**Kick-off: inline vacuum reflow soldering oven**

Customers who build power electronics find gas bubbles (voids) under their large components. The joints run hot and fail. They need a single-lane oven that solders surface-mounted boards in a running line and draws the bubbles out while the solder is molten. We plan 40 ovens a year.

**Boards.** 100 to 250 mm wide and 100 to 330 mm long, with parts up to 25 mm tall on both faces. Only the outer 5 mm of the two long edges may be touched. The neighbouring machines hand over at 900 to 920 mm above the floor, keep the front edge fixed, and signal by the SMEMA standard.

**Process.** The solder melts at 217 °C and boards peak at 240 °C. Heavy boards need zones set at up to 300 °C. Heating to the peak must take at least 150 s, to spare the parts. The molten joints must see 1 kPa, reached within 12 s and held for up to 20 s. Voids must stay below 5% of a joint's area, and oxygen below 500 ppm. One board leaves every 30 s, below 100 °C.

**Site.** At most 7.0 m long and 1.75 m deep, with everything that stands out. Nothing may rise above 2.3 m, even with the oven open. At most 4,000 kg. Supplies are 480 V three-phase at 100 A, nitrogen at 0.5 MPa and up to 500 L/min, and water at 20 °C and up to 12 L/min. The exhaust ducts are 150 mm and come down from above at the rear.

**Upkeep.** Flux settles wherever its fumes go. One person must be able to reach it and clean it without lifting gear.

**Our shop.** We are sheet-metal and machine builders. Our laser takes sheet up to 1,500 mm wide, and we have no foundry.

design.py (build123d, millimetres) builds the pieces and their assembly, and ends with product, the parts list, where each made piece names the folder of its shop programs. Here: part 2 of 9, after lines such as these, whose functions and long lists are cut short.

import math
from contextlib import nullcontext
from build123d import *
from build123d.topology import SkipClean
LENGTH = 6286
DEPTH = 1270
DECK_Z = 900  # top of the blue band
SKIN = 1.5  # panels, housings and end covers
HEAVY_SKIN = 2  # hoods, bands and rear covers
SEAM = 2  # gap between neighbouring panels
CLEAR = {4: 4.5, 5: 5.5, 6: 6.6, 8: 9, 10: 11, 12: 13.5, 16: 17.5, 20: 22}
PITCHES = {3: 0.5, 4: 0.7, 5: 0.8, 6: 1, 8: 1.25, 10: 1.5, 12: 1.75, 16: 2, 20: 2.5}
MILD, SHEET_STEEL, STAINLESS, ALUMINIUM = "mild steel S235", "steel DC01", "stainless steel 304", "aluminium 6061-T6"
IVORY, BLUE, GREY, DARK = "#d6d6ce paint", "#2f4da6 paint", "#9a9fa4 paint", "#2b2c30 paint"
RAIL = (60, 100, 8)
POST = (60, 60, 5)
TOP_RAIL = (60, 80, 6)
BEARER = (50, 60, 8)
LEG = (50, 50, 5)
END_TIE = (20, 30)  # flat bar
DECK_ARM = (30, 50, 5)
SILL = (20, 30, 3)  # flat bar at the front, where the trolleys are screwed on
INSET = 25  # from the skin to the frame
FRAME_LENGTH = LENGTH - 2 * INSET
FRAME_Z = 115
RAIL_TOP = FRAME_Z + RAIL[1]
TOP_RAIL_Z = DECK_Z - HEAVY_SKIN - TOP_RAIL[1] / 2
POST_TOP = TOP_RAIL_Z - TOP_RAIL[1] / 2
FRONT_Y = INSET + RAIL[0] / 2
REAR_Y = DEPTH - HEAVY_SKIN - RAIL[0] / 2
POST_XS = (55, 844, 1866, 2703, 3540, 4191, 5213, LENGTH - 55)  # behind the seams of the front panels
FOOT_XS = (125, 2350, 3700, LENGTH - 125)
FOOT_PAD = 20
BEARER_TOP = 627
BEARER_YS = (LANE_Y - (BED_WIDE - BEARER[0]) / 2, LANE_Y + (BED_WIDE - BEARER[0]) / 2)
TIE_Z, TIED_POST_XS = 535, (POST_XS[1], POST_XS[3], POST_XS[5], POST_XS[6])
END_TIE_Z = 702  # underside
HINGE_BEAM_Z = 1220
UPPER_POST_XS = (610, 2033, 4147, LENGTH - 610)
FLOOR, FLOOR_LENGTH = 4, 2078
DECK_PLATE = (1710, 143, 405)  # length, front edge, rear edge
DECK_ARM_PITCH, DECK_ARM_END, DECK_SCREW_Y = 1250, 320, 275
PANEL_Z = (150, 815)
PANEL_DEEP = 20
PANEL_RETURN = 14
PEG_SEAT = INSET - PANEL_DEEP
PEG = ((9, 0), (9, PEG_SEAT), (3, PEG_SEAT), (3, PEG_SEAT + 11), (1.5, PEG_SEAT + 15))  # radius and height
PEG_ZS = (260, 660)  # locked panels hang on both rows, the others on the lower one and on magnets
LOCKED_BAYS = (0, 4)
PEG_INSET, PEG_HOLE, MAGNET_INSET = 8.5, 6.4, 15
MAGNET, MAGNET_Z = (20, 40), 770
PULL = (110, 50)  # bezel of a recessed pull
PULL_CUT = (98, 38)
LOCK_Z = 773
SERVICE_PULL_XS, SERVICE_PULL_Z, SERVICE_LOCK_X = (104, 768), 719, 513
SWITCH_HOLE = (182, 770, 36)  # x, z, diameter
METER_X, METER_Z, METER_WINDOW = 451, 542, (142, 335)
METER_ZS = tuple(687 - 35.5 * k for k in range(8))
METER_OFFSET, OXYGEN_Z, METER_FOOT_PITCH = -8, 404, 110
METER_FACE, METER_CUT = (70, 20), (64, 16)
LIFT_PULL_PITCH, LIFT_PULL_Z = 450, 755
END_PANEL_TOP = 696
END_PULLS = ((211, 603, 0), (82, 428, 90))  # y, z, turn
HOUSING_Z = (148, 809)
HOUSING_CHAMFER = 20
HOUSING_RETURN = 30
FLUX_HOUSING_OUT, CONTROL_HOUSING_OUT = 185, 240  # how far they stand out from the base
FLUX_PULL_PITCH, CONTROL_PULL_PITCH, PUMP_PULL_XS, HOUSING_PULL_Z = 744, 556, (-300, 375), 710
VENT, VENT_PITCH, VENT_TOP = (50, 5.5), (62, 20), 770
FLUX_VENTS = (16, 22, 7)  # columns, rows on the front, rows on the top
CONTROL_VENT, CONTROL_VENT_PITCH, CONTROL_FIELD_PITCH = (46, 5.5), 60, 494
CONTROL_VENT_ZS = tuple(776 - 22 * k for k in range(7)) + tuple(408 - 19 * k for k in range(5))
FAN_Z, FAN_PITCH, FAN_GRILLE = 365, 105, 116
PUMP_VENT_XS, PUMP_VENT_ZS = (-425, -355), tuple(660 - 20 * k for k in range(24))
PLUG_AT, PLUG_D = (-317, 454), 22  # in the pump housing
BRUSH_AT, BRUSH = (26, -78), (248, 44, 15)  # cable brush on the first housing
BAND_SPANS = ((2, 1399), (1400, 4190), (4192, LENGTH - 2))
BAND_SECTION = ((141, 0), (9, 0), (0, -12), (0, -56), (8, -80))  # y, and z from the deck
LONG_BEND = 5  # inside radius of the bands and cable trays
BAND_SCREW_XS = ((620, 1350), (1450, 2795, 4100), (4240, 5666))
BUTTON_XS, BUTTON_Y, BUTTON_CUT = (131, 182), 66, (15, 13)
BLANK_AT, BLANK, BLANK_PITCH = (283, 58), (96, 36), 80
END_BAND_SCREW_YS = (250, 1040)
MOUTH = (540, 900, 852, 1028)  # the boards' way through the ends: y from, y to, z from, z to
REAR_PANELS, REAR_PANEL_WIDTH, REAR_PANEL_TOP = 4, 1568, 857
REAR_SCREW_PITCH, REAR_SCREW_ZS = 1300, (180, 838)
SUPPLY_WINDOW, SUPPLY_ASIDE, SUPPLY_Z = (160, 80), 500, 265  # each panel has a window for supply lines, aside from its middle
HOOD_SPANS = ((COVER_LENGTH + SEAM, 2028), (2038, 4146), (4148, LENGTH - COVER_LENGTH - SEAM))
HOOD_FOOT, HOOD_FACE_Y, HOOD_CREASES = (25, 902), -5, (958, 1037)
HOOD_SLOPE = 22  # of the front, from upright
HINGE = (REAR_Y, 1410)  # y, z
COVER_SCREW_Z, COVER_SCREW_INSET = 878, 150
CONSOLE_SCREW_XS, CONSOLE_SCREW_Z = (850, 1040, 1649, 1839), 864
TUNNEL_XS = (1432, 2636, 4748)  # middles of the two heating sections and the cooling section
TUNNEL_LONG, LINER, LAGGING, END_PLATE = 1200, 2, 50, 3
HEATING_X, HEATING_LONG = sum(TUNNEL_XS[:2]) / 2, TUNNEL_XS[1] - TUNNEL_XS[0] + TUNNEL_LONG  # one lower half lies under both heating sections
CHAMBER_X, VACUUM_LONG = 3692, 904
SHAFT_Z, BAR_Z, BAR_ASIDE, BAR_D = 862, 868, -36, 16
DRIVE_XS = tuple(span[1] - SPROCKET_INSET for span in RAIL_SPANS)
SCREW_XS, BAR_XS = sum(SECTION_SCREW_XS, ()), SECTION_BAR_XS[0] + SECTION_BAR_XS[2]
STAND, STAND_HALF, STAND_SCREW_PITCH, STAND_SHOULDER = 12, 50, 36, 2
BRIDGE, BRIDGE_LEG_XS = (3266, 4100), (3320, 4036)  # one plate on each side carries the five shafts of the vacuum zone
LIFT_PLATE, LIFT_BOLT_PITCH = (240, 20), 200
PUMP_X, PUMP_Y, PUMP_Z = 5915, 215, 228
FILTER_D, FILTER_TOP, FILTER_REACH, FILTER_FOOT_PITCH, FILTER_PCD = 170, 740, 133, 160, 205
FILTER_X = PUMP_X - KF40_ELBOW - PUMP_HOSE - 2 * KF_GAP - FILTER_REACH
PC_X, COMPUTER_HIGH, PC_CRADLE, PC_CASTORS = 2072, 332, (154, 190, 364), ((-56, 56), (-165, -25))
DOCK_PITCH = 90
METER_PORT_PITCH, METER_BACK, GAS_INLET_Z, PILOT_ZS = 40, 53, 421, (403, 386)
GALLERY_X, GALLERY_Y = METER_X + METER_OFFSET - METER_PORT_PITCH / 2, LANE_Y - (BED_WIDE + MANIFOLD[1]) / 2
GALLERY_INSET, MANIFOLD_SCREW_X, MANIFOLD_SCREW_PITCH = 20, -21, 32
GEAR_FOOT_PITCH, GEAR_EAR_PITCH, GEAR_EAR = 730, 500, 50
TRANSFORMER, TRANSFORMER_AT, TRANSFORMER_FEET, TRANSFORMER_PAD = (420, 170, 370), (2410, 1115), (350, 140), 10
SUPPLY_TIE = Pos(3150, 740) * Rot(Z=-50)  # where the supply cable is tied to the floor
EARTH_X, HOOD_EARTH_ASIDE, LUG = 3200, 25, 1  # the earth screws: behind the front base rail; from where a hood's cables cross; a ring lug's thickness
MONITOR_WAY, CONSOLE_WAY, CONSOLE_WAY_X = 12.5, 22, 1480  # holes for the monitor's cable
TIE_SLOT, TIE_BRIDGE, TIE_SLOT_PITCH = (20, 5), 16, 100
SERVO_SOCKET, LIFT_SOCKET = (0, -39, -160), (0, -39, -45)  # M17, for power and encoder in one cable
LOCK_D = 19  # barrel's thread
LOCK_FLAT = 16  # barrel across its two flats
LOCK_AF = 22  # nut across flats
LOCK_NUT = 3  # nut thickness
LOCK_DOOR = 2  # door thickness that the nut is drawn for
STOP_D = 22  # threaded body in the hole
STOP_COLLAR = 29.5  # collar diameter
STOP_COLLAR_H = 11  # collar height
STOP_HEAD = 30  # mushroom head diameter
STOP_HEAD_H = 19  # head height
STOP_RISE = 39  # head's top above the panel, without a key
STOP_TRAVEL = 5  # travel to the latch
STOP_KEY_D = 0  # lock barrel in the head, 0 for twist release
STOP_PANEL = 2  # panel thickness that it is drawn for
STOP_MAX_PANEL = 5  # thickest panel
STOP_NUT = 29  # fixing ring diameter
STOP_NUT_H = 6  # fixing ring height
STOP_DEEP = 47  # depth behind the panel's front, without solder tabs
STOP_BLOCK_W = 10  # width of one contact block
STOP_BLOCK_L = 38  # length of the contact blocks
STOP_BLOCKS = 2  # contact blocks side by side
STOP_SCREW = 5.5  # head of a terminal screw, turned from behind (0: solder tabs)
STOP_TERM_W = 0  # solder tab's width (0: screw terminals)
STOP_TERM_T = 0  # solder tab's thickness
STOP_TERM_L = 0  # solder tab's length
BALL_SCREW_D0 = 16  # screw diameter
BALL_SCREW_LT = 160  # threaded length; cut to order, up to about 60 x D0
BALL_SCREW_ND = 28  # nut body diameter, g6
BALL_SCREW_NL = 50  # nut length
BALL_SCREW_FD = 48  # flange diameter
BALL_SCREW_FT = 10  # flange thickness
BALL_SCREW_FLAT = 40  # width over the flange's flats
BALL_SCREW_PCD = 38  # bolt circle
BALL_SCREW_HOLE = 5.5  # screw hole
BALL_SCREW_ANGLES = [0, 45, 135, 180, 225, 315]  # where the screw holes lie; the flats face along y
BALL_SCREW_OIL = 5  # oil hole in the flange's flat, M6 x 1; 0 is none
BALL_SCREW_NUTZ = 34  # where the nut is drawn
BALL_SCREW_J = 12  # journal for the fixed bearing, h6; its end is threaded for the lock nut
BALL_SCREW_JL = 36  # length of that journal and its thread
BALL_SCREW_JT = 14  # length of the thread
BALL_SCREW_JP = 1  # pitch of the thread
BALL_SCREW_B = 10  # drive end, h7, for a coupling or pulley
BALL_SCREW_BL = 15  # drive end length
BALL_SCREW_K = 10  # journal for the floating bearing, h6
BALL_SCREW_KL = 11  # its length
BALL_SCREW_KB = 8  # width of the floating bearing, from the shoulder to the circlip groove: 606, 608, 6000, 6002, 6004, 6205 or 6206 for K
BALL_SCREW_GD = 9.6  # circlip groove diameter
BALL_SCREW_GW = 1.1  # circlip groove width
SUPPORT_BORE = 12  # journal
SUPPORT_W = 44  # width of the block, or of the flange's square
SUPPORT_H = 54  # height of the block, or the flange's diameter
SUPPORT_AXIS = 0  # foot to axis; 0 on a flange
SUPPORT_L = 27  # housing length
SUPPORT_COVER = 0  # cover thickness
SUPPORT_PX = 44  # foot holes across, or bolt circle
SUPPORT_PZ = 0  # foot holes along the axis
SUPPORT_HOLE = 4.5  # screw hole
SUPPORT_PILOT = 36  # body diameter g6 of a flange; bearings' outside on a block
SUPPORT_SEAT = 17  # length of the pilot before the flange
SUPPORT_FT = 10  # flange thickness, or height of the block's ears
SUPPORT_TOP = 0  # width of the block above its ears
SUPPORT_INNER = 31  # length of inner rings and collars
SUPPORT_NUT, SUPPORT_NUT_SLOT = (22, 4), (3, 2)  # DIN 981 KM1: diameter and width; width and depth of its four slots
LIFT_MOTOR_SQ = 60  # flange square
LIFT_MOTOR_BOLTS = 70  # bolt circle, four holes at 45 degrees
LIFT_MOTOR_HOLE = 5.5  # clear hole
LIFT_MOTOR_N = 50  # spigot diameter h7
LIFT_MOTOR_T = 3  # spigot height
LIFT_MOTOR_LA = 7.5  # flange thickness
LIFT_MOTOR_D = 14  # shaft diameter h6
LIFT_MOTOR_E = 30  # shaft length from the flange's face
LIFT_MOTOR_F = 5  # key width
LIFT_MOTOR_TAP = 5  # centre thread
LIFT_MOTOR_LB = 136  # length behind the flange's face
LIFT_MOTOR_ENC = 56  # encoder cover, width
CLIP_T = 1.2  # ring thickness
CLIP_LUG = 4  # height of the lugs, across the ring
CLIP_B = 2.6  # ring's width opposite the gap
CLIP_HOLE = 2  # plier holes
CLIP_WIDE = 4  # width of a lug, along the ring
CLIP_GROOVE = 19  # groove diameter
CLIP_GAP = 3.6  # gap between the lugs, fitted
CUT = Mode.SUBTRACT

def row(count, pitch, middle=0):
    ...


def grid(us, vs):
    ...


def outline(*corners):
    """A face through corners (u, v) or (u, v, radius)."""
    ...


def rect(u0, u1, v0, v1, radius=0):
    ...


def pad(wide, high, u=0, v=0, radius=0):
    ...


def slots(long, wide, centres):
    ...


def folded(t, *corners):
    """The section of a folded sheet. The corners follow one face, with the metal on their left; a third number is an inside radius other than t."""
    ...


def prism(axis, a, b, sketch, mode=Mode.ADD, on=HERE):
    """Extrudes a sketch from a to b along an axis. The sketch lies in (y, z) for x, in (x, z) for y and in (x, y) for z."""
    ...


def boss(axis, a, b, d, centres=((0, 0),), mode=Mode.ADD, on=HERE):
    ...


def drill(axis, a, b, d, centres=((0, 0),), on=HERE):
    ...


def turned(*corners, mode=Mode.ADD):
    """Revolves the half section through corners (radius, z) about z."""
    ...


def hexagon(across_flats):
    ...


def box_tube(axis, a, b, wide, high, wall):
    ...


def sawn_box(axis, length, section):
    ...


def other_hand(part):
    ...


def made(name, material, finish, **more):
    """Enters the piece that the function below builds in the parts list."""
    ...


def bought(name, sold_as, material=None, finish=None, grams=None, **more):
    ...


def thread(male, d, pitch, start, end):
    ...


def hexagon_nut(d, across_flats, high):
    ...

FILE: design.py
@bought("Lock nut", "cam lock 19 x 25, cam 40, 2 keys, keyed alike", "zinc steel", "zinc steel", 3.2, threads=[thread(False, 19, 1, (0, 0, -2), (0, 0, -5))])
def make_lock_nut():
    with BuildPart() as nut:
        with BuildSketch(Plane.XY.offset(-LOCK_DOOR - LOCK_NUT)):
            RegularPolygon(LOCK_AF / 2, 6, major_radius=False)
            Circle(LOCK_D / 2 + 0.05, mode=Mode.SUBTRACT)
        extrude(amount=LOCK_NUT)
    return nut.part


@bought("Stop body", "emergency stop button 22 mm, 30 mm head, twist release, 2 NC", "pa6", "black plastic", 14, threads=[thread(True, 22, 1.5, (0, 0, -13), (0, 0, -0.5))])
def make_stop_body():
    with BuildPart() as body:
        Cylinder(STOP_COLLAR / 2, STOP_COLLAR_H, align=(Align.CENTER, Align.CENTER, Align.MIN))
        fillet(body.edges().group_by(Axis.Z)[-1], 1.2)
        Cylinder(STOP_D / 2, STOP_MAX_PANEL + STOP_NUT_H + 2, rotation=(180, 0, 0), align=(Align.CENTER, Align.CENTER, Align.MIN))
        with Locations((0, 0, STOP_COLLAR_H)):
            Cylinder(0.41 * STOP_D + 0.15, 2 * STOP_TRAVEL + 2, mode=Mode.SUBTRACT)  # the head's stem slides here
    return body.part


@bought("Stop head", "emergency stop button 22 mm, 30 mm head, twist release, 2 NC", "pa6", "red plastic", 9)
def make_stop_head():
    with BuildPart() as head:
        with Locations((0, 0, STOP_RISE - STOP_HEAD_H / 2)):
            Cylinder(STOP_HEAD / 2, STOP_HEAD_H)
        fillet(head.edges().group_by(Axis.Z)[-1], 0.5 * STOP_HEAD_H)
        fillet(head.edges().group_by(Axis.Z)[0], 1.5)
        with Locations((0, 0, STOP_COLLAR_H - 0.8)):
            Cylinder(0.41 * STOP_D, STOP_RISE - STOP_COLLAR_H - 2, align=(Align.CENTER, Align.CENTER, Align.MIN))
        if STOP_KEY_D:
            with Locations((0, 0, STOP_RISE - 1)):
                Cylinder(STOP_KEY_D / 2, 5, align=(Align.CENTER, Align.CENTER, Align.MIN))
            with Locations((0, 0, STOP_RISE + 4)):
                Box(2, 0.55 * STOP_KEY_D, 6, mode=Mode.SUBTRACT)  # keyway
        else:
            with BuildSketch(Plane.XY.offset(STOP_RISE)):  # arrows that show the way to turn
                for a in (0, 120, 240):
                    SlotArc(CenterArc((0, 0), 0.19 * STOP_HEAD, a, 60), 0.035 * STOP_HEAD)
                    with Locations(Location((0.19 * STOP_HEAD * math.cos(math.radians(a)), 0.19 * STOP_HEAD * math.sin(math.radians(a)), 0), (0, 0, a + 30))):
                        RegularPolygon(0.07 * STOP_HEAD, 3)
            extrude(amount=-0.7, mode=Mode.SUBTRACT)
    return head.part


@bought("Stop nut", "emergency stop button 22 mm, 30 mm head, twist release, 2 NC", "pa6", "grey plastic", 4, threads=[thread(False, 22, 1.5, (0, 0, -8.122), (0, 0, -2.024))])
def make_stop_nut():
    with BuildPart() as nut:
        with Locations((0, 0, -STOP_PANEL - STOP_NUT_H / 2)):
            Cylinder(STOP_NUT / 2, STOP_NUT_H)
            with PolarLocations(STOP_NUT / 2, 12):
                Cylinder(0.05 * STOP_NUT, STOP_NUT_H, mode=Mode.SUBTRACT)
            Cylinder(STOP_D / 2, STOP_NUT_H, mode=Mode.SUBTRACT)
    return nut.part


@bought("Stop contacts", "emergency stop button 22 mm, 30 mm head, twist release, 2 NC", "pa6", "grey plastic", 28)
def make_stop_contacts():
    top = -STOP_MAX_PANEL - STOP_NUT_H - 2
    with BuildPart() as contacts:
        with Locations((0, 0, top - 3)):
            Box(STOP_COLLAR, STOP_COLLAR, 6)  # coupling on the body's end
        fillet(contacts.edges().filter_by(Axis.Z), 2)
        with Locations((0, 0, (top - 6 - STOP_DEEP) / 2)):
            with GridLocations(STOP_BLOCK_W, 0, STOP_BLOCKS, 1):
                Box(STOP_BLOCK_W - 0.3, STOP_BLOCK_L, STOP_DEEP + top - 6)
        if STOP_SCREW:
            with GridLocations(STOP_BLOCK_W, STOP_BLOCK_L, STOP_BLOCKS, 2):
                with Locations((0, 0, 8 - STOP_DEEP)):
                    Box(4.5, 12, 4.5, mode=Mode.SUBTRACT)  # the wire goes in at the block's end
            with GridLocations(STOP_BLOCK_W, STOP_BLOCK_L - 10, STOP_BLOCKS, 2):
                with Locations((0, 0, -STOP_DEEP)):
                    Cylinder(STOP_SCREW / 2 + 0.5, 6, mode=Mode.SUBTRACT)
                with Locations((0, 0, 2.2 - STOP_DEEP)):
                    Cylinder(STOP_SCREW / 2, 2.4)  # terminal screw, sunk
                with Locations((0, 0, 1 - STOP_DEEP)):
                    Box(STOP_SCREW, 1, 1.6, mode=Mode.SUBTRACT)
        else:
            with Locations((0, 0, -STOP_DEEP - STOP_TERM_L / 2)):
                with GridLocations(STOP_BLOCK_W, STOP_BLOCK_L - 1.6 * STOP_TERM_W, STOP_BLOCKS, 2):
                    Box(STOP_TERM_W, STOP_TERM_T, STOP_TERM_L)
    return contacts.part


JOURNAL_THREAD = thread(True, BALL_SCREW_J, BALL_SCREW_JP, (0, 0, -BALL_SCREW_JL), (0, 0, BALL_SCREW_JT - BALL_SCREW_JL))


@bought("Ball screw", "ball screw and nut 16 x 5, thread 160 long, 13.5 kN", "bearing steel", "bright steel", 270, threads=[JOURNAL_THREAD])
def make_ball_screw():
    low = (Align.CENTER, Align.CENTER, Align.MIN)
    with BuildPart() as screw:
        Cylinder(BALL_SCREW_D0 / 2, BALL_SCREW_LT, align=low)  # the ball thread, at its major diameter
        chamfer(screw.edges().filter_by(GeomType.CIRCLE), 0.05 * BALL_SCREW_D0)
        with Locations((0, 0, -BALL_SCREW_JL)):
            Cylinder(BALL_SCREW_J / 2, BALL_SCREW_JL, align=low)
        with Locations((0, 0, -BALL_SCREW_JL - BALL_SCREW_BL)):
            Cylinder(BALL_SCREW_B / 2, BALL_SCREW_BL, align=low)
        with Locations((0, 0, BALL_SCREW_LT)):
            Cylinder(BALL_SCREW_K / 2, BALL_SCREW_KL, align=low)
        ends = screw.edges().filter_by(GeomType.CIRCLE).sort_by(Axis.Z)
        chamfer([ends[0], ends[-1]], 0.5)
        with BuildSketch(Plane.XY.offset(BALL_SCREW_LT + BALL_SCREW_KB)):  # circlip groove
            Circle(BALL_SCREW_K / 2 + 1)
            Circle(BALL_SCREW_GD / 2, mode=Mode.SUBTRACT)
        extrude(amount=BALL_SCREW_GW, mode=Mode.SUBTRACT)
        with BuildSketch(Plane.XY.offset(BALL_SCREW_JT - BALL_SCREW_JL)):  # run-out of the lock nut's thread
            Circle(BALL_SCREW_J / 2 + 1)
            Circle(BALL_SCREW_J / 2 - 0.7 * BALL_SCREW_JP, mode=Mode.SUBTRACT)
        extrude(amount=1.5 * BALL_SCREW_JP, mode=Mode.SUBTRACT)
    return screw.part


@bought("Ball nut", "ball screw and nut 16 x 5, thread 160 long, 13.5 kN", "bearing steel", "grey steel", 220)
def make_ball_nut():
    low = (Align.CENTER, Align.CENTER, Align.MIN)
    with BuildPart() as nut:
        with Locations((0, 0, BALL_SCREW_NUTZ - BALL_SCREW_FT)):
            Cylinder(BALL_SCREW_FD / 2, BALL_SCREW_FT, align=low)
            Box(BALL_SCREW_FD, BALL_SCREW_FLAT, BALL_SCREW_FT, align=low, mode=Mode.INTERSECT)
        with Locations(*[(BALL_SCREW_PCD / 2 * math.cos(math.radians(a)), BALL_SCREW_PCD / 2 * math.sin(math.radians(a)), BALL_SCREW_NUTZ) for a in BALL_SCREW_ANGLES]):
            Hole(BALL_SCREW_HOLE / 2)
        with Locations((0, 0, BALL_SCREW_NUTZ)):
            Cylinder(BALL_SCREW_ND / 2, BALL_SCREW_NL - BALL_SCREW_FT, align=low)
        chamfer(nut.edges().filter_by(GeomType.CIRCLE).sort_by(Axis.Z)[-1], 0.8)
        with Locations((0, 0, BALL_SCREW_NUTZ)):
            Hole(BALL_SCREW_D0 / 2 + 0.2)
        with Locations((0, 0, BALL_SCREW_NUTZ - BALL_SCREW_FT), (0, 0, BALL_SCREW_NUTZ + BALL_SCREW_NL - BALL_SCREW_FT)):  # seats of the wipers
            Cylinder(BALL_SCREW_D0 / 2 + 0.25 * (BALL_SCREW_ND - BALL_SCREW_D0), 2, mode=Mode.SUBTRACT)
        if BALL_SCREW_OIL:
            with Locations(Location((0, -BALL_SCREW_FLAT / 2, BALL_SCREW_NUTZ - BALL_SCREW_FT / 2), (90, 0, 0))):
                Cylinder(BALL_SCREW_OIL / 2, BALL_SCREW_FLAT - BALL_SCREW_D0 - 2, mode=Mode.SUBTRACT)
    return nut.part


@bought("Screw support", "fixed screw support FK12, flange 54, pilot 36", "steel C45", "blackened steel", 130)
def make_screw_support():
    top = (Align.CENTER, Align.CENTER, Align.MAX)
    with BuildPart() as housing:
        if SUPPORT_AXIS:
            with Locations((0, -SUPPORT_AXIS, -2)):
                Box(SUPPORT_W, SUPPORT_FT, SUPPORT_L, align=(Align.CENTER, Align.MIN, Align.MAX))
                Box(SUPPORT_TOP, SUPPORT_H, SUPPORT_L, align=(Align.CENTER, Align.MIN, Align.MAX))
            with Locations((0, 0, -2 - SUPPORT_L)):
                Box(SUPPORT_TOP - 2, min(SUPPORT_TOP - 2, 2 * (SUPPORT_H - SUPPORT_AXIS) - 2), SUPPORT_COVER, align=top)
            with Locations(*[Location((x * SUPPORT_PX / 2, 0, -2 - SUPPORT_L / 2 + z * SUPPORT_PZ / 2), (90, 0, 0)) for x in (-1, 1) for z in (-1, 1)]):
                Cylinder(SUPPORT_HOLE / 2, 3 * SUPPORT_H, mode=Mode.SUBTRACT)
        else:
            with Locations((0, 0, -2 - SUPPORT_SEAT)):
                Cylinder(SUPPORT_H / 2, SUPPORT_FT, align=top)
                Box(SUPPORT_W, SUPPORT_W, SUPPORT_FT, align=top, mode=Mode.INTERSECT)
                with PolarLocations(SUPPORT_PX / 2, 4, 45):
                    Cylinder(SUPPORT_HOLE / 2, 3 * SUPPORT_FT, mode=Mode.SUBTRACT)
            with Locations((0, 0, -2)):
                Cylinder(SUPPORT_PILOT / 2, SUPPORT_SEAT, align=top)
        Cylinder(0.7 * SUPPORT_BORE + 1.55, 4 * SUPPORT_L, mode=Mode.SUBTRACT)
    return housing.part


@bought("Screw support rings", "fixed screw support FK12, flange 54, pilot 36", "bearing steel", "ground steel", 25)
def make_screw_support_rings():
    with BuildPart() as inner:
        Cylinder(0.7 * SUPPORT_BORE + 1.5, SUPPORT_INNER, align=(Align.CENTER, Align.CENTER, Align.MAX))  # collars and inner rings
        Cylinder(SUPPORT_BORE / 2, 3 * SUPPORT_INNER, mode=Mode.SUBTRACT)
    return inner.part


@bought("Screw support nut", "self-locking bearing nut DIN 981 KM1, M12 x 1", "steel C45", "blackened steel", 7, threads=[thread(False, BALL_SCREW_J, BALL_SCREW_JP, (0, 0, 0), (0, 0, -SUPPORT_NUT[1]))])
def make_screw_support_nut():
    (d, wide), (slot, deep), top = SUPPORT_NUT, SUPPORT_NUT_SLOT, (Align.CENTER, Align.CENTER, Align.MAX)
    with BuildPart() as nut:
        Cylinder(d / 2, wide, align=top)
        chamfer(nut.edges().sort_by(Axis.Z)[-1], 1)
        Hole(BALL_SCREW_J / 2)
        with PolarLocations(d / 2, 4):
            Box(2 * deep, slot, wide, align=top, mode=CUT)
    return nut.part


LIFT_SERVO = "single-cable AC servo motor with brake and M17 socket, 60 flange, 0.4 kW, 3000 rpm"


@bought("Lift motor", LIFT_SERVO, "aluminium and steel", "black paint", 1357)
def make_lift_motor():
    top = (Align.CENTER, Align.CENTER, Align.MAX)
    with BuildPart() as housing:
        Box(LIFT_MOTOR_SQ, LIFT_MOTOR_SQ, LIFT_MOTOR_LB - 0.3 * LIFT_MOTOR_ENC, align=top)
        chamfer(housing.edges().filter_by(Axis.Z), 0.06 * LIFT_MOTOR_SQ)
        with Locations((0, 0, -LIFT_MOTOR_LA)):
            with PolarLocations(LIFT_MOTOR_BOLTS / 2, 4, 45):
                Cylinder(LIFT_MOTOR_HOLE, LIFT_MOTOR_LB, align=top, mode=Mode.SUBTRACT)  # room for the screws
        with Locations((0, 0, 0.3 * LIFT_MOTOR_ENC - LIFT_MOTOR_LB)):
            Box(LIFT_MOTOR_ENC, LIFT_MOTOR_ENC, 0.3 * LIFT_MOTOR_ENC, align=top)  # encoder cover
        with Locations((0, 0, LIFT_MOTOR_T / 2)):
            Cylinder(LIFT_MOTOR_N / 2, LIFT_MOTOR_T)
        with PolarLocations(LIFT_MOTOR_BOLTS / 2, 4, 45):
            Cylinder(LIFT_MOTOR_HOLE / 2, 3 * LIFT_MOTOR_LA, mode=Mode.SUBTRACT)
        boss("y", LIFT_SOCKET[1], -25, 21, [LIFT_SOCKET[::2]])
        with Locations((0, 0, LIFT_MOTOR_T)):
            Cylinder(LIFT_MOTOR_D / 2 + 0.1, LIFT_MOTOR_T + 0.8 * LIFT_MOTOR_LB, align=top, mode=Mode.SUBTRACT)
    return housing.part


@bought("Lift motor shaft", LIFT_SERVO, "steel C45", "steel", 203, threads=[thread(False, 5, 0.8, (0, 0, 30), (0, 0, 20))])
def make_lift_motor_shaft():
    with BuildPart() as shaft:
        with Locations((0, 0, LIFT_MOTOR_E)):
            Cylinder(LIFT_MOTOR_D / 2, LIFT_MOTOR_E + 0.75 * LIFT_MOTOR_LB, align=(Align.CENTER, Align.CENTER, Align.MAX))
        chamfer(shaft.edges().group_by(Axis.Z)[-1], LIFT_MOTOR_D * 0.04)
        with Locations((0, LIFT_MOTOR_D / 2 + 0.4 * LIFT_MOTOR_F, 0.58 * LIFT_MOTOR_E)):
            Box(LIFT_MOTOR_F, LIFT_MOTOR_D / 2, 0.6 * LIFT_MOTOR_E, align=(Align.CENTER, Align.MAX, Align.CENTER))  # key
        with Locations((0, 0, LIFT_MOTOR_E)):
            Cylinder(LIFT_MOTOR_TAP / 2, 4 * LIFT_MOTOR_TAP, mode=Mode.SUBTRACT)
    return shaft.part


@bought("Sprocket clip", "shaft circlip DIN 471 20 x 1.2, groove 19 x 1.3", "spring steel", "blackened spring steel", 1.308)
def make_sprocket_clip():
    inner = CLIP_GROOVE / 2  # it sits on the groove's floor
    across = CLIP_GAP / 2 + CLIP_WIDE / 2  # from the middle to a plier hole
    with BuildPart() as ring:
        with BuildSketch() as flat:
            with Locations((0, 0.2 * CLIP_B)):
                Circle(inner + 0.8 * CLIP_B)  # off centre: the ring thins towards its lugs
            with Locations((-across, -0.6 * inner), (across, -0.6 * inner)):
                Rectangle(CLIP_WIDE, inner + CLIP_LUG, align=(Align.CENTER, Align.MAX))
            Circle(inner + CLIP_LUG, mode=Mode.INTERSECT)
            Circle(inner, mode=Mode.SUBTRACT)
            Rectangle(CLIP_GAP, inner + 2 * CLIP_LUG, align=(Align.CENTER, Align.MAX), mode=Mode.SUBTRACT)
            fillet(flat.vertices(), 0.15 * CLIP_B)
            down = math.sqrt((inner + CLIP_LUG - CLIP_HOLE) ** 2 - across**2)
            with Locations((-across, -down), (across, -down)):
                Circle(CLIP_HOLE / 2, mode=Mode.SUBTRACT)  # for the pliers
        extrude(amount=CLIP_T)
    return ring.part


# ---------------------------------------------------------------- Frame


def rear_screw_xs():
    return [x for middle in row(REAR_PANELS, REAR_PANEL_WIDTH + SEAM, LENGTH / 2) for x in row(2, REAR_SCREW_PITCH, middle)]


def rear_cover_screw_xs():
    return [x for x0, x1 in HOOD_SPANS for x in row(2, x1 - x0 - 2 * COVER_SCREW_INSET, (x0 + x1) / 2)]


def base_rail():
    box_tube("x", 0, FRAME_LENGTH, *RAIL)
    drill("z", -RAIL[1], 0, CLEAR[20], [(x - INSET, 0) for x in FOOT_XS])


@made("Front base rail", MILD, DARK)
def make_front_base_rail():
    with BuildPart() as rail:
        base_rail()
        drill("z", 0, RAIL[1], 6, [(x - INSET, 0) for x in row(2, METER_FOOT_PITCH, METER_X) + row(2, FILTER_FOOT_PITCH, FILTER_X) + gear_plate_xs(GEAR_FOOT_PITCH)])
        drill("y", 0, RAIL[0], 8, [(EARTH_X - INSET, 0)])
    return rail.part


@made("Rear base rail", MILD, DARK)
def make_rear_base_rail():
    with BuildPart() as rail:
        base_rail()
        drill("y", 0, RAIL[0], 5, [(x - INSET, REAR_SCREW_ZS[0] - FRAME_Z - RAIL[1] / 2) for x in rear_screw_xs()])
    return rail.part


@made("Cross member", MILD, DARK)
def make_cross_member():
    return sawn_box("y", REAR_Y - FRONT_Y - RAIL[0], RAIL)


@made("Post", MILD, DARK)
def make_post():
    return sawn_box("z", POST_TOP - RAIL_TOP, POST)


@made("Front top rail", MILD, DARK)
def make_front_top_rail():
    with BuildPart() as rail:
        box_tube("x", 0, FRAME_LENGTH, *TOP_RAIL)
        drill("z", 0, TOP_RAIL[1], 5, [(x - INSET, 0) for xs in BAND_SCREW_XS for x in xs])
        drill("z", -TOP_RAIL[1], TOP_RAIL[1], 22, [(x - INSET, BUTTON_Y - FRONT_Y) for x in BUTTON_XS])
        drill("z", 0, TOP_RAIL[1], 4, [(x - INSET, BLANK_AT[1] - FRONT_Y) for x in row(2, BLANK_PITCH, BLANK_AT[0])])
        drill("z", -TOP_RAIL[1], 0, 6, [(x - INSET, 0) for x in gear_plate_xs(GEAR_EAR_PITCH)])
        drill("y", -TOP_RAIL[0], 0, 6, [(x - INSET, CONSOLE_SCREW_Z - TOP_RAIL_Z) for x in CONSOLE_SCREW_XS])
        drill("y", -TOP_RAIL[0], TOP_RAIL[0], 22, [(x - INSET, SHAFT_Z - TOP_RAIL_Z) for x in DRIVE_XS])  # the drive shafts are drawn out here
        drill("y", -TOP_RAIL[0], TOP_RAIL[0], CONSOLE_WAY, [(CONSOLE_WAY_X - INSET, CONSOLE_SCREW_Z - TOP_RAIL_Z)])
    return rail.part


@made("Rear top rail", MILD, DARK)
def make_rear_top_rail():
    with BuildPart() as rail:
        box_tube("x", 0, FRAME_LENGTH, *TOP_RAIL)
        drill("y", 0, TOP_RAIL[0], 5, [(x - INSET, REAR_SCREW_ZS[1] - TOP_RAIL_Z) for x in rear_screw_xs()])
        drill("y", 0, TOP_RAIL[0], 5, [(x - INSET, COVER_SCREW_Z - TOP_RAIL_Z) for x in rear_cover_screw_xs()])
        ways_out = grid(SCREW_XS, [SHAFT_Z]) + grid(BAR_XS, [BAR_Z])  # for the width screws and guide bars
        drill("y", -TOP_RAIL[0], TOP_RAIL[0], 22, [(x - INSET, z - TOP_RAIL_Z) for x, z in ways_out])
    return rail.part


@made("Bearer", MILD, DARK)
def make_bearer():
    with BuildPart() as bearer:
        box_tube("x", 0, FRAME_LENGTH, *BEARER)
        legs = [x for x in SCREW_XS + DRIVE_XS if not bridged([x])] + list(BRIDGE_LEG_XS)
        stands = [x for leg in legs for x in row(2, STAND_SCREW_PITCH, leg)]
        feet = ear_xs(HEATING_X, HEATING_LONG) + ear_xs(CHAMBER_X, VACUUM_LONG) + ear_xs(TUNNEL_XS[2], TUNNEL_LONG)
        drill("y", -BEARER[0], BEARER[0], 6, [(x - INSET, 0) for x in stands + feet])
        drill("y", -BEARER[0], 0, 6, grid([GALLERY_X + MANIFOLD_SCREW_X - INSET], row(2, MANIFOLD_SCREW_PITCH)))
        drill("z", -BEARER[1], 0, 8, [(x - INSET, 0) for x in row(2, LIFT_BOLT_PITCH, CHAMBER_X)])
    return bearer.part


@made("Leg", MILD, DARK)
def make_leg():
    return sawn_box("z", BEARER_TOP - BEARER[1] - RAIL_TOP, LEG)


@made("Rear tie", MILD, DARK)
def make_rear_tie():
    return sawn_box("y", REAR_Y - BEARER_YS[1] - (LEG[0] + POST[0]) / 2, LEG)


@made("End tie", MILD, DARK)
def make_end_tie():
    with BuildPart() as tie:
        prism("y", 0, REAR_Y - FRONT_Y + RAIL[0], pad(*END_TIE))
        drill("z", -END_TIE[1], 0, 5, [(0, y - INSET) for y in END_BAND_SCREW_YS])
    return tie.part


@made("Front sill", MILD, DARK)
def make_front_sill():
    with BuildPart() as sill:
        prism("x", -SILL[0], FRAME_LENGTH + SILL[0], pad(*SILL[:2]))
        drill("y", -SILL[0], SILL[0], 6, [(x - INSET, 0) for middle in (PC_X, PUMP_X) for x in row(2, DOCK_PITCH, middle)])
    return sill.part


@made("End sill", MILD, DARK)
def make_end_sill():
    return sawn_box("y", REAR_Y - FRONT_Y + RAIL[0], SILL)


@made("Upper post", MILD, DARK)
def make_upper_post():
    return sawn_box("z", HINGE_BEAM_Z - TOP_RAIL_Z - TOP_RAIL[1], POST)


@made("Hinge beam", MILD, DARK)
def make_hinge_beam():
    with BuildPart() as beam:
        box_tube("x", -POST[0] / 2, UPPER_POST_XS[-1] - UPPER_POST_XS[0] + POST[0] / 2, *TOP_RAIL)
        drill("y", 0, TOP_RAIL[0], 5, [(x - UPPER_POST_XS[0], 0) for x in rear_cover_screw_xs()])
    return beam.part


@made("Deck arm", MILD, DARK)
def make_deck_arm():
    root = INSET + TOP_RAIL[0]
    with BuildPart() as arm:
        box_tube("y", 0, DECK_ARM_END - root, *DECK_ARM)
        drill("z", 0, DECK_ARM[1], 5, [(0, DECK_SCREW_Y - root)])
    return arm.part


def floor_plate():
    prism("z", -FLOOR, 0, pad(FLOOR_LENGTH, REAR_Y - FRONT_Y - RAIL[0] - 2 * SEAM))


@made("End floor plate", MILD, DARK)
def make_end_floor_plate():
    with BuildPart() as plate:
        floor_plate()
    return plate.part


@made("Middle floor plate", MILD, DARK)
def make_middle_floor_plate():
    own = Pos(-LENGTH / 2, -(FRONT_Y + REAR_Y) / 2)
    with BuildPart() as plate:
        floor_plate()
        drill("z", -FLOOR, 0, CLEAR[8], corners(TRANSFORMER_FEET), own * Pos(*TRANSFORMER_AT))
        prism("z", -FLOOR, 0, slots(TIE_SLOT[0], 2 * FLOOR, grid([0], row(2, 2 * TIE_BRIDGE))), CUT, own * SUPPLY_TIE)
    return plate.part


@made("Transformer pad", MILD, DARK)
def make_transformer_pad():
    with BuildPart() as plate:
        prism("z", -TRANSFORMER_PAD, 0, pad(*TRANSFORMER[:2], radius=6))
        drill("z", -TRANSFORMER_PAD, 0, 8, corners(TRANSFORMER_FEET))
    return plate.part


@made("Foot pad", MILD, DARK)
def make_foot_pad():
    with BuildPart() as plate:
        prism("z", -FOOT_PAD, 0, pad(70, 50, radius=4))
        drill("z", -FOOT_PAD, 0, 20)
    return plate.part


@bought("Levelling foot", "steel levelling foot M20 x 130, base 76, 1500 kg", "steel", "steel", 900, threads=[thread(True, 20, 2.5, (0, 0, 35), (0, 0, 160))])
def make_levelling_foot():
    with BuildPart() as foot:
        turned((0, 0), (38, 0), (38, 12, 3), (16, 20), (0, 20))
        prism("z", 20, 34, hexagon(30))
        boss("z", 34, 160, 20)
    return foot.part


@bought("Foot nut", "ISO4035 M20")
def make_foot_nut():
    return hexagon_nut(20, 30, 10)


# ---------------------------------------------------------------- Lower panels, housings and the blue band


def bay(k):
    """Middle and width of the front panel between posts k and k + 1."""
    x0 = POST_XS[k] + SEAM / 2 if k else 0
    x1 = POST_XS[k + 1] - SEAM / 2
    return (x0 + x1) / 2, x1 - x0


def clear_of_pulls(centres, pulls, vent):
    return [(u, v) for u, v in centres if not any(abs(u - a) < (PULL_CUT[0] + vent[0]) / 2 + 3 and abs(v - b) < (PULL_CUT[1] + vent[1]) / 2 + 3 for a, b in pulls)]


def lock_hole(u, v):
    with BuildSketch(mode=Mode.PRIVATE) as hole:
        with Locations((u, v)):
            Circle(LOCK_D / 2 + 0.1)
            Rectangle(LOCK_FLAT + 0.2, 2 * LOCK_D, mode=Mode.INTERSECT)
    return hole.sketch


def flat_panel(wide, top, peg_xs, peg_zs=PEG_ZS, turn=0):
    """A pan with its face on y = 0, standing on z = 0. The returns of its sides hang on the pegs; turned by 90, those of its top and bottom."""
    high, relief = top - PANEL_Z[0], 2 * SKIN
    (u, v), middle = (high / 2, wide / 2) if turn else (wide / 2, high / 2), Pos(0, 0, high / 2) * Rot(Y=turn)
    prism("z", relief - v, v - relief, folded(SKIN, (PANEL_RETURN - u, PANEL_DEEP), (-u, PANEL_DEEP), (-u, 0), (u, 0), (u, PANEL_DEEP), (u - PANEL_RETURN, PANEL_DEEP)), on=middle)
    prism("x", relief - u, u - relief, folded(SKIN, (PANEL_DEEP, v), (0, v), (0, -v), (PANEL_DEEP, -v)), on=middle)
    drill("y", PANEL_DEEP - SKIN, PANEL_DEEP, PEG_HOLE, grid(peg_xs, [z - PANEL_Z[0] for z in peg_zs]))


def peg_xs(k):
    return POST_XS[k] + (SEAM / 2 + PEG_INSET if k else 0), POST_XS[k + 1] - SEAM / 2 - PEG_INSET


def peg_zs(k):
    return (PEG_ZS if k in LOCKED_BAYS else PEG_ZS[:1]) if k else (PANEL_Z[0] + PEG_INSET, PANEL_Z[1] - PEG_INSET)


@made("Service panel", SHEET_STEEL, IVORY)
def make_service_panel():
    middle, wide = bay(0)
    face = Pos(-middle, 0, -PANEL_Z[0])
    with BuildPart() as panel:
        flat_panel(wide, PANEL_Z[1], [x - middle for x in peg_xs(0)], peg_zs(0), turn=90)
        prism("y", 0, SKIN, [pad(*PULL_CUT, x, SERVICE_PULL_Z) for x in SERVICE_PULL_XS], CUT, face)
        prism("y", 0, SKIN, pad(*METER_WINDOW, METER_X, METER_Z, 12), CUT, face)
        prism("y", 0, SKIN, lock_hole(SERVICE_LOCK_X, LOCK_Z), CUT, face)
        drill("y", 0, SKIN, SWITCH_HOLE[2], [SWITCH_HOLE[:2]], face)
    return panel.part


@made("Lift panel", SHEET_STEEL, IVORY)
def make_lift_panel():
    middle, wide = bay(4)
    with BuildPart() as panel:
        flat_panel(wide, PANEL_Z[1], [x - middle for x in peg_xs(4)])
        prism("y", 0, SKIN, [pad(*PULL_CUT, x, LIFT_PULL_Z - PANEL_Z[0]) for x in row(2, LIFT_PULL_PITCH)], CUT)
        prism("y", 0, SKIN, lock_hole(0, LOCK_Z - PANEL_Z[0]), CUT)
    return panel.part


def end_panel_span():
    y0, y1 = PANEL_DEEP + SEAM, DEPTH - HEAVY_SKIN - SEAM
    return (y0 + y1) / 2, y1 - y0


@made("Exit panel", SHEET_STEEL, IVORY)
def make_exit_panel():
    middle, wide = end_panel_span()
    with BuildPart() as panel:
        flat_panel(wide, END_PANEL_TOP, row(2, wide - 2 * PEG_INSET), PEG_ZS[:1])
        prism("y", 0, SKIN, [Pos(y - middle, z - PANEL_Z[0]) * Rot(Z=turn) * pad(*PULL_CUT) for y, z, turn in END_PULLS], CUT)
    return panel.part


@made("Entry panel", SHEET_STEEL, IVORY)
def make_entry_panel():
    return other_hand(make_exit_panel())


def housing_front(wide, out):
    """Top, chamfer, front and bottom lip of a housing in one sheet, standing on z = 0."""
    high = HOUSING_Z[1] - HOUSING_Z[0]
    section = folded(SKIN, (PANEL_DEEP, high), (HOUSING_CHAMFER - out, high), (-out, high - HOUSING_CHAMFER), (-out, 0), (15 - out, 0))
    prism("x", -wide / 2, wide / 2, section)
    return Pos(0, -out, -HOUSING_Z[0])


def housing_side(out):
    """The left side of a housing, with a return at the rear that hangs on the pegs."""
    top, front, cut = HOUSING_Z[1] - HOUSING_Z[0] - SKIN, SKIN - out, HOUSING_CHAMFER - SKIN * (2 - math.sqrt(2))
    with BuildPart() as side:
        prism("z", SKIN, top, folded(SKIN, (HOUSING_RETURN, PANEL_DEEP), (0, PANEL_DEEP), (0, front)))
        prism("x", 0, HOUSING_RETURN, outline((PANEL_DEEP, SKIN), (PANEL_DEEP, top), (front + cut, top, SKIN), (front, top - cut, SKIN), (front, SKIN, SKIN)), Mode.INTERSECT)
        drill("y", 0, PANEL_DEEP, PEG_HOLE, [(PEG_INSET, PEG_ZS[0] - HOUSING_Z[0])])
    return side.part

@made("Flux housing", SHEET_STEEL, IVORY)
def make_flux_housing():
    columns, pulls = row(FLUX_VENTS[0], VENT_PITCH[0]), grid(row(2, FLUX_PULL_PITCH), [HOUSING_PULL_Z])
    high = HOUSING_Z[1] - HOUSING_Z[0]
    with BuildPart() as housing:
        face = housing_front(bay(1)[1], FLUX_HOUSING_OUT)
        bevel = Pos(0, HOUSING_CHAMFER / 2 - FLUX_HOUSING_OUT, high - HOUSING_CHAMFER / 2) * Rot(X=45)
        prism("z", -2 * SKIN, SKIN, slots(*VENT, grid(columns, [0])), CUT, bevel)
        prism("z", high - SKIN, high, slots(*VENT, grid(columns, row(FLUX_VENTS[2], VENT_PITCH[1], 5 - FLUX_HOUSING_OUT / 2))), CUT)
        vents = clear_of_pulls(grid(columns, [VENT_TOP - VENT_PITCH[1] * k for k in range(FLUX_VENTS[1])]), pulls, VENT)
        prism("y", 0, SKIN, slots(*VENT, vents) + [pad(*PULL_CUT, *pull) for pull in pulls], CUT, face)
    return housing.part


@made("Control housing", SHEET_STEEL, IVORY)
def make_control_housing():
    columns = [x for field in row(2, CONTROL_FIELD_PITCH) for x in row(5, CONTROL_VENT_PITCH, field)]
    pulls = grid(row(2, CONTROL_PULL_PITCH), [HOUSING_PULL_Z])
    with BuildPart() as housing:
        face = housing_front(bay(2)[1], CONTROL_HOUSING_OUT)
        vents = clear_of_pulls(grid(columns, CONTROL_VENT_ZS), pulls, CONTROL_VENT)
        prism("y", 0, SKIN, slots(*CONTROL_VENT, vents) + [pad(*PULL_CUT, *pull) for pull in pulls], CUT, face)
        reaches = {v: min(FAN_GRILLE / 2 - 3, FAN_GRILLE - 26 - abs(v)) for v in row(13, 8.5)}  # an octagon, barred down the middle
        prism("y", 0, SKIN, [rect(side * 5, side * u, FAN_Z + v - 2.5, FAN_Z + v + 2.5, 2.5) for v, u in reaches.items() for side in (-1, 1)], CUT, face)
        drill("y", 0, SKIN, CLEAR[4], grid(row(2, FAN_PITCH), row(2, FAN_PITCH, FAN_Z)), face)
    return housing.part


@made("Pump housing", SHEET_STEEL, IVORY)
def make_pump_housing():
    with BuildPart() as housing:
        face = housing_front(bay(6)[1], FLUX_HOUSING_OUT)
        prism("y", 0, SKIN, slots(*VENT, grid(PUMP_VENT_XS, PUMP_VENT_ZS)) + [pad(*PULL_CUT, x, HOUSING_PULL_Z) for x in PUMP_PULL_XS], CUT, face)
        drill("y", 0, SKIN, PLUG_D, [PLUG_AT], face)
    return housing.part


@made("Housing left side", SHEET_STEEL, IVORY)
def make_housing_left_side():
    return housing_side(FLUX_HOUSING_OUT)


@made("Housing right side", SHEET_STEEL, IVORY)
def make_housing_right_side():
    return other_hand(housing_side(FLUX_HOUSING_OUT))


@made("Control left side", SHEET_STEEL, IVORY)
def make_control_left_side():
    return housing_side(CONTROL_HOUSING_OUT)


@made("Control right side", SHEET_STEEL, IVORY)
def make_control_right_side():
    return other_hand(housing_side(CONTROL_HOUSING_OUT))


@made("Corner trim", SHEET_STEEL, IVORY)
def make_corner_trim():
    wide = LENGTH - POST_XS[-1] - SEAM / 2
    with BuildPart() as trim:
        prism("z", 0, PANEL_Z[1] - PANEL_Z[0], folded(SKIN, (0, INSET), (0, 0), (wide, 0), (wide, PANEL_DEEP)))
    return trim.part


@made("Panel peg", MILD, DARK)
def make_panel_peg():
    with BuildPart() as peg:
        turned((0, 0), *PEG, (0, PEG[-1][1]))
    return peg.part


@made("Lock keeper", MILD, DARK)
def make_lock_keeper():
    with BuildPart() as keeper:
        prism("y", PANEL_DEEP - INSET, 0, rect(-25, 25, 0, 40, 3))
    return keeper.part


@bought("Panel magnet", "block magnet 40 x 20 x 5, NdFeB N42, 95 N on 1.5 mm sheet", "NdFeB", "nickel", 30)
def make_panel_magnet():
    """The heaviest housing pulls at its two with 48 N."""
    with BuildPart() as magnet:
        prism("z", 0, PEG_SEAT, pad(*MAGNET, radius=0.5))
    return magnet.part


def snap_body(cut, deep, sheet):
    """The body of a part that snaps into a cut-out, with a barb on each long side behind the sheet."""
    half = cut[1] / 2 - 0.1
    prism("z", -deep, 0, pad(cut[0] - 0.2, 2 * half))
    prism("x", -cut[0] / 4, cut[0] / 4, [outline((side * half, -sheet), (side * (half + 0.6), -sheet), (side * half, -sheet - 5)) for side in (-1, 1)])


@bought("Recessed pull", "snap-in recessed pull 110 x 50", "ABS", "#e6e2d0 plastic", 30)
def make_recessed_pull():
    with BuildPart() as pull:
        prism("z", 0, 4, pad(*PULL, radius=3))
        chamfer(pull.edges().group_by(Axis.Z)[-1], 2)
        snap_body(PULL_CUT, 17, SKIN)
        prism("x", -46, 46, outline((-16, 4), (-16, -15.5), (17.4, -15.5), (17.4, -3), (9, -1), (9, 4)), CUT)
    return pull.part


@bought("Switch grommet", "open grommet for a 36 mm hole, bore 26", "rubber EPDM", "black rubber", 6)
def make_switch_grommet():
    r = SWITCH_HOLE[2] / 2
    with BuildPart() as grommet:
        turned((r - 5, -3), (r - 2, -3), (r - 2, 0.8), (r + 1, 0.8), (r + 1, 0), (r, 0), (r, -SKIN), (r + 0.6, -SKIN), (r - 1, -4.5), (r - 5, -4.5))
    return grommet.part


@bought("Hole plug", "snap-in plug for a 22 mm hole", "PA6", "#e6e2d0 plastic", 1)
def make_hole_plug():
    r = PLUG_D / 2
    with BuildPart() as plug:
        turned((0, 2), (r + 2, 2, 1.5), (r + 2, 0), (r, 0), (r, -SKIN), (r + 0.5, -SKIN), (r - 0.5, -6), (r - 1.2, -6), (r - 1.2, 0), (0, 0))
    return plug.part


@bought("Cable brush", "self-adhesive brush cable entry 248 x 44", "PA6", "black plastic", 70)
def make_cable_brush():
    with BuildPart() as brush:
        prism("z", 0, BRUSH[2], pad(*BRUSH[:2], radius=3))
        prism("z", 0, BRUSH[2], pad(BRUSH[0] - 20, BRUSH[1] - 24), CUT)
    return brush.part


FAN_THREADS = [thread(False, 4, PITCHES[4], (x, y, 0), (x, y, 10)) for x, y in grid(row(2, FAN_PITCH), row(2, FAN_PITCH))]


@bought("Bay fan frame", "axial fan 120 x 38 with brushless motor, 24 V 6 W", "PBT-GF30", "black plastic", 190, threads=FAN_THREADS)
def make_bay_fan_frame():
    with BuildPart() as frame:
        prism("z", 0, 38, pad(120, 120, radius=6))
        drill("z", 0, 38, FAN_GRILLE)
        prism("z", 35, 38, pad(118, 6))
        prism("z", 35, 38, pad(6, 118))
        boss("z", 33, 38, 48)
        boss("z", 10, 33, 30)
        drill("z", 0, 12, 4, grid(row(2, FAN_PITCH), row(2, FAN_PITCH)))
    return frame.part


@bought("Bay fan rotor", "axial fan 120 x 38 with brushless motor, 24 V 6 W", "PBT-GF30", "black plastic", 90)
def make_bay_fan_rotor():
    with BuildPart() as rotor:
        boss("z", 4, 32.8, 48)
        for k in range(7):
            prism("x", 18, 54, outline((-12, 7), (-10, 7), (12, 30), (10, 30)), on=Rot(Z=360 * k / 7))
        drill("z", 9.8, 33, 30.2)
    return rotor.part


@made("Meter plate", SHEET_STEEL, "#3d4048 paint")
def make_meter_plate():
    with BuildPart() as plate:
        prism("x", -85, 85, folded(HEAVY_SKIN, (2.5, METER_Z + 185 - RAIL_TOP), (2.5, 0), (FRONT_Y + 20, 0)))
        prism("y", 0, 5, [pad(*METER_CUT, METER_OFFSET, z - RAIL_TOP) for z in METER_ZS + (OXYGEN_Z,)], CUT)
        drill("z", 0, HEAVY_SKIN, CLEAR[6], grid(row(2, METER_FOOT_PITCH), [FRONT_Y]))
    return plate.part


def meter_ports():
    """Inlet and outlet on a meter's back."""
    boss("z", -METER_BACK, -40, 14, grid(row(2, METER_PORT_PITCH), [0]))
    drill("z", -METER_BACK, -40, 8, grid(row(2, METER_PORT_PITCH), [0]))


@bought("Flow meter", "digital nitrogen flow meter with needle valve, 5 to 200 L/min, 24 V 1 W", "PBT-GF30", "#dcdcd6 plastic", 110)
def make_flow_meter():
    with BuildPart() as meter:
        prism("z", 0, 4, pad(*METER_FACE, radius=1.5))
        snap_body(METER_CUT, 45, HEAVY_SKIN)
        prism("z", 2.5, 4, pad(32, 12, -14), CUT)  # readout
        prism("z", 4, 5, [pad(5, 5, 10, v) for v in row(2, 8)])  # keys
        boss("z", 4, 12, 14, [(25, 0)])  # needle valve
        meter_ports()
    return meter.part


@bought("Oxygen readout", "oxygen analyser with sampling pump, 0 to 9999 ppm, 24 V 2 W", "ABS", "#8fd35a plastic", 90)
def make_oxygen_readout():
    with BuildPart() as meter:
        prism("z", 0, 4, pad(METER_FACE[0], METER_FACE[1] + 4, radius=1.5))
        snap_body(METER_CUT, 45, HEAVY_SKIN)
        prism("z", 2.5, 4, pad(54, 14), CUT)
        meter_ports()
    return meter.part


def band(k):
    x0, x1 = BAND_SPANS[k]
    prism("x", 0, x1 - x0, folded(HEAVY_SKIN, *[(*corner, LONG_BEND) for corner in BAND_SECTION]))
    drill("z", -HEAVY_SKIN, 0, CLEAR[5], [(x - x0, FRONT_Y) for x in BAND_SCREW_XS[k]])
    spacers = [(x - x0, CONSOLE_SCREW_Z - DECK_Z) for x in CONSOLE_SCREW_XS if x0 < x < x1]
    if spacers:
        drill("y", 0, HEAVY_SKIN, 27, spacers)


@made("Entry band", SHEET_STEEL, BLUE)
def make_entry_band():
    top = Pos(-BAND_SPANS[0][0], 0, 0)
    with BuildPart() as strip:
        band(0)
        prism("z", -HEAVY_SKIN, 0, [pad(*BUTTON_CUT, x, BUTTON_Y) for x in BUTTON_XS], CUT, top)
        drill("z", -HEAVY_SKIN, 0, CLEAR[4], grid(row(2, BLANK_PITCH, BLANK_AT[0]), [BLANK_AT[1]]), top)
    return strip.part


@made("Middle band", SHEET_STEEL, BLUE)
def make_middle_band():
    with BuildPart() as strip:
        band(1)
        drill("y", 0, HEAVY_SKIN, CONSOLE_WAY, [(CONSOLE_WAY_X - BAND_SPANS[1][0], CONSOLE_SCREW_Z - DECK_Z)])
    return strip.part


@made("Exit band", SHEET_STEEL, BLUE)
def make_exit_band():
    with BuildPart() as strip:
        band(2)
    return strip.part


@made("Entry end band", SHEET_STEEL, BLUE)
def make_entry_end_band():
    low, y0 = END_TIE_Z - SKIN - DECK_Z, PANEL_DEEP + SEAM
    with BuildPart() as plate:
        prism("y", y0, DEPTH - HEAVY_SKIN, folded(SKIN, (0, 0), (0, low), (INSET - 1, low)))
        prism("x", 0, SKIN, outline((y0, 0), *[(*corner, LONG_BEND + HEAVY_SKIN) for corner in BAND_SECTION[1:-1]], BAND_SECTION[-1], (y0, BAND_SECTION[-1][1])))
        prism("x", 0, SKIN, rect(*MOUTH[:2], MOUTH[2] - DECK_Z, 10, 3), CUT)
        drill("z", low, low + SKIN, CLEAR[5], grid([INSET - END_TIE[0] / 2], END_BAND_SCREW_YS))
    return plate.part


@made("Exit end band", SHEET_STEEL, BLUE)
def make_exit_end_band():
    return other_hand(make_entry_end_band())


@made("Blanking plate", SHEET_STEEL, BLUE)
def make_blanking_plate():
    with BuildPart() as plate:
        prism("z", 0, SKIN, pad(*BLANK, radius=4))
        drill("z", 0, SKIN, CLEAR[4], grid(row(2, BLANK_PITCH), [0]))
    return plate.part


@bought("Hood button body", "snap-in lit push button 24 x 24, 1 NO, 24 V", "PA6", "black plastic", 9)
def make_hood_button_body():
    with BuildPart() as body:
        prism("z", 0, 10, pad(24, 24, radius=1))
        snap_body(BUTTON_CUT, 26, HEAVY_SKIN)
        prism("z", 4, 10, pad(19.2, 19.2), CUT)
    return body.part


@bought("Hood button cap", "snap-in lit push button 24 x 24, 1 NO, 24 V", "PC", "#3f9c78 plastic", 2)
def make_hood_button_cap():
    with BuildPart() as cap:
        prism("z", 4, 13, pad(19, 19, radius=1))
    return cap.part


@made("Deck plate", SHEET_STEEL, IVORY)
def make_deck_plate():
    long, y0, y1 = DECK_PLATE
    with BuildPart() as plate:
        prism("z", 0, HEAVY_SKIN, rect(-long / 2, long / 2, y0, y1, 3))
        prism("z", 0, HEAVY_SKIN, slots(*VENT, grid(row(8, VENT_PITCH[0]), row(5, VENT_PITCH[1], (y0 + y1) / 2))), CUT)
        drill("z", 0, HEAVY_SKIN, CLEAR[5], grid(row(2, DECK_ARM_PITCH), [DECK_SCREW_Y]))
    return plate.part


@made("Rear panel", SHEET_STEEL, IVORY)
def make_rear_panel():
    face = Pos(0, 0, -PANEL_Z[0])
    with BuildPart() as panel:
        prism("y", -HEAVY_SKIN, 0, rect(-REAR_PANEL_WIDTH / 2, REAR_PANEL_WIDTH / 2, PANEL_Z[0], REAR_PANEL_TOP, 3), on=face)
        prism("y", -HEAVY_SKIN, 0, pad(*SUPPLY_WINDOW, SUPPLY_ASIDE, SUPPLY_Z, 8), CUT, face)
        prism("y", -HEAVY_SKIN, 0, slots(*VENT, grid(row(16, VENT_PITCH[0]), row(7, VENT_PITCH[1], TIE_Z))), CUT, face)
        drill("y", -HEAVY_SKIN, 0, CLEAR[5], grid(row(2, REAR_SCREW_PITCH), REAR_SCREW_ZS), face)
    return panel.part


# ---------------------------------------------------------------- Hoods

SLOPE = Pos(0, HOOD_FACE_Y, HOOD_CREASES[1]) * Rot(X=90 - HOOD_SLOPE)  # on the hoods' front: y up the slope, z outward
FROM_HINGE = Pos(0, -HINGE[0], -HINGE[1])
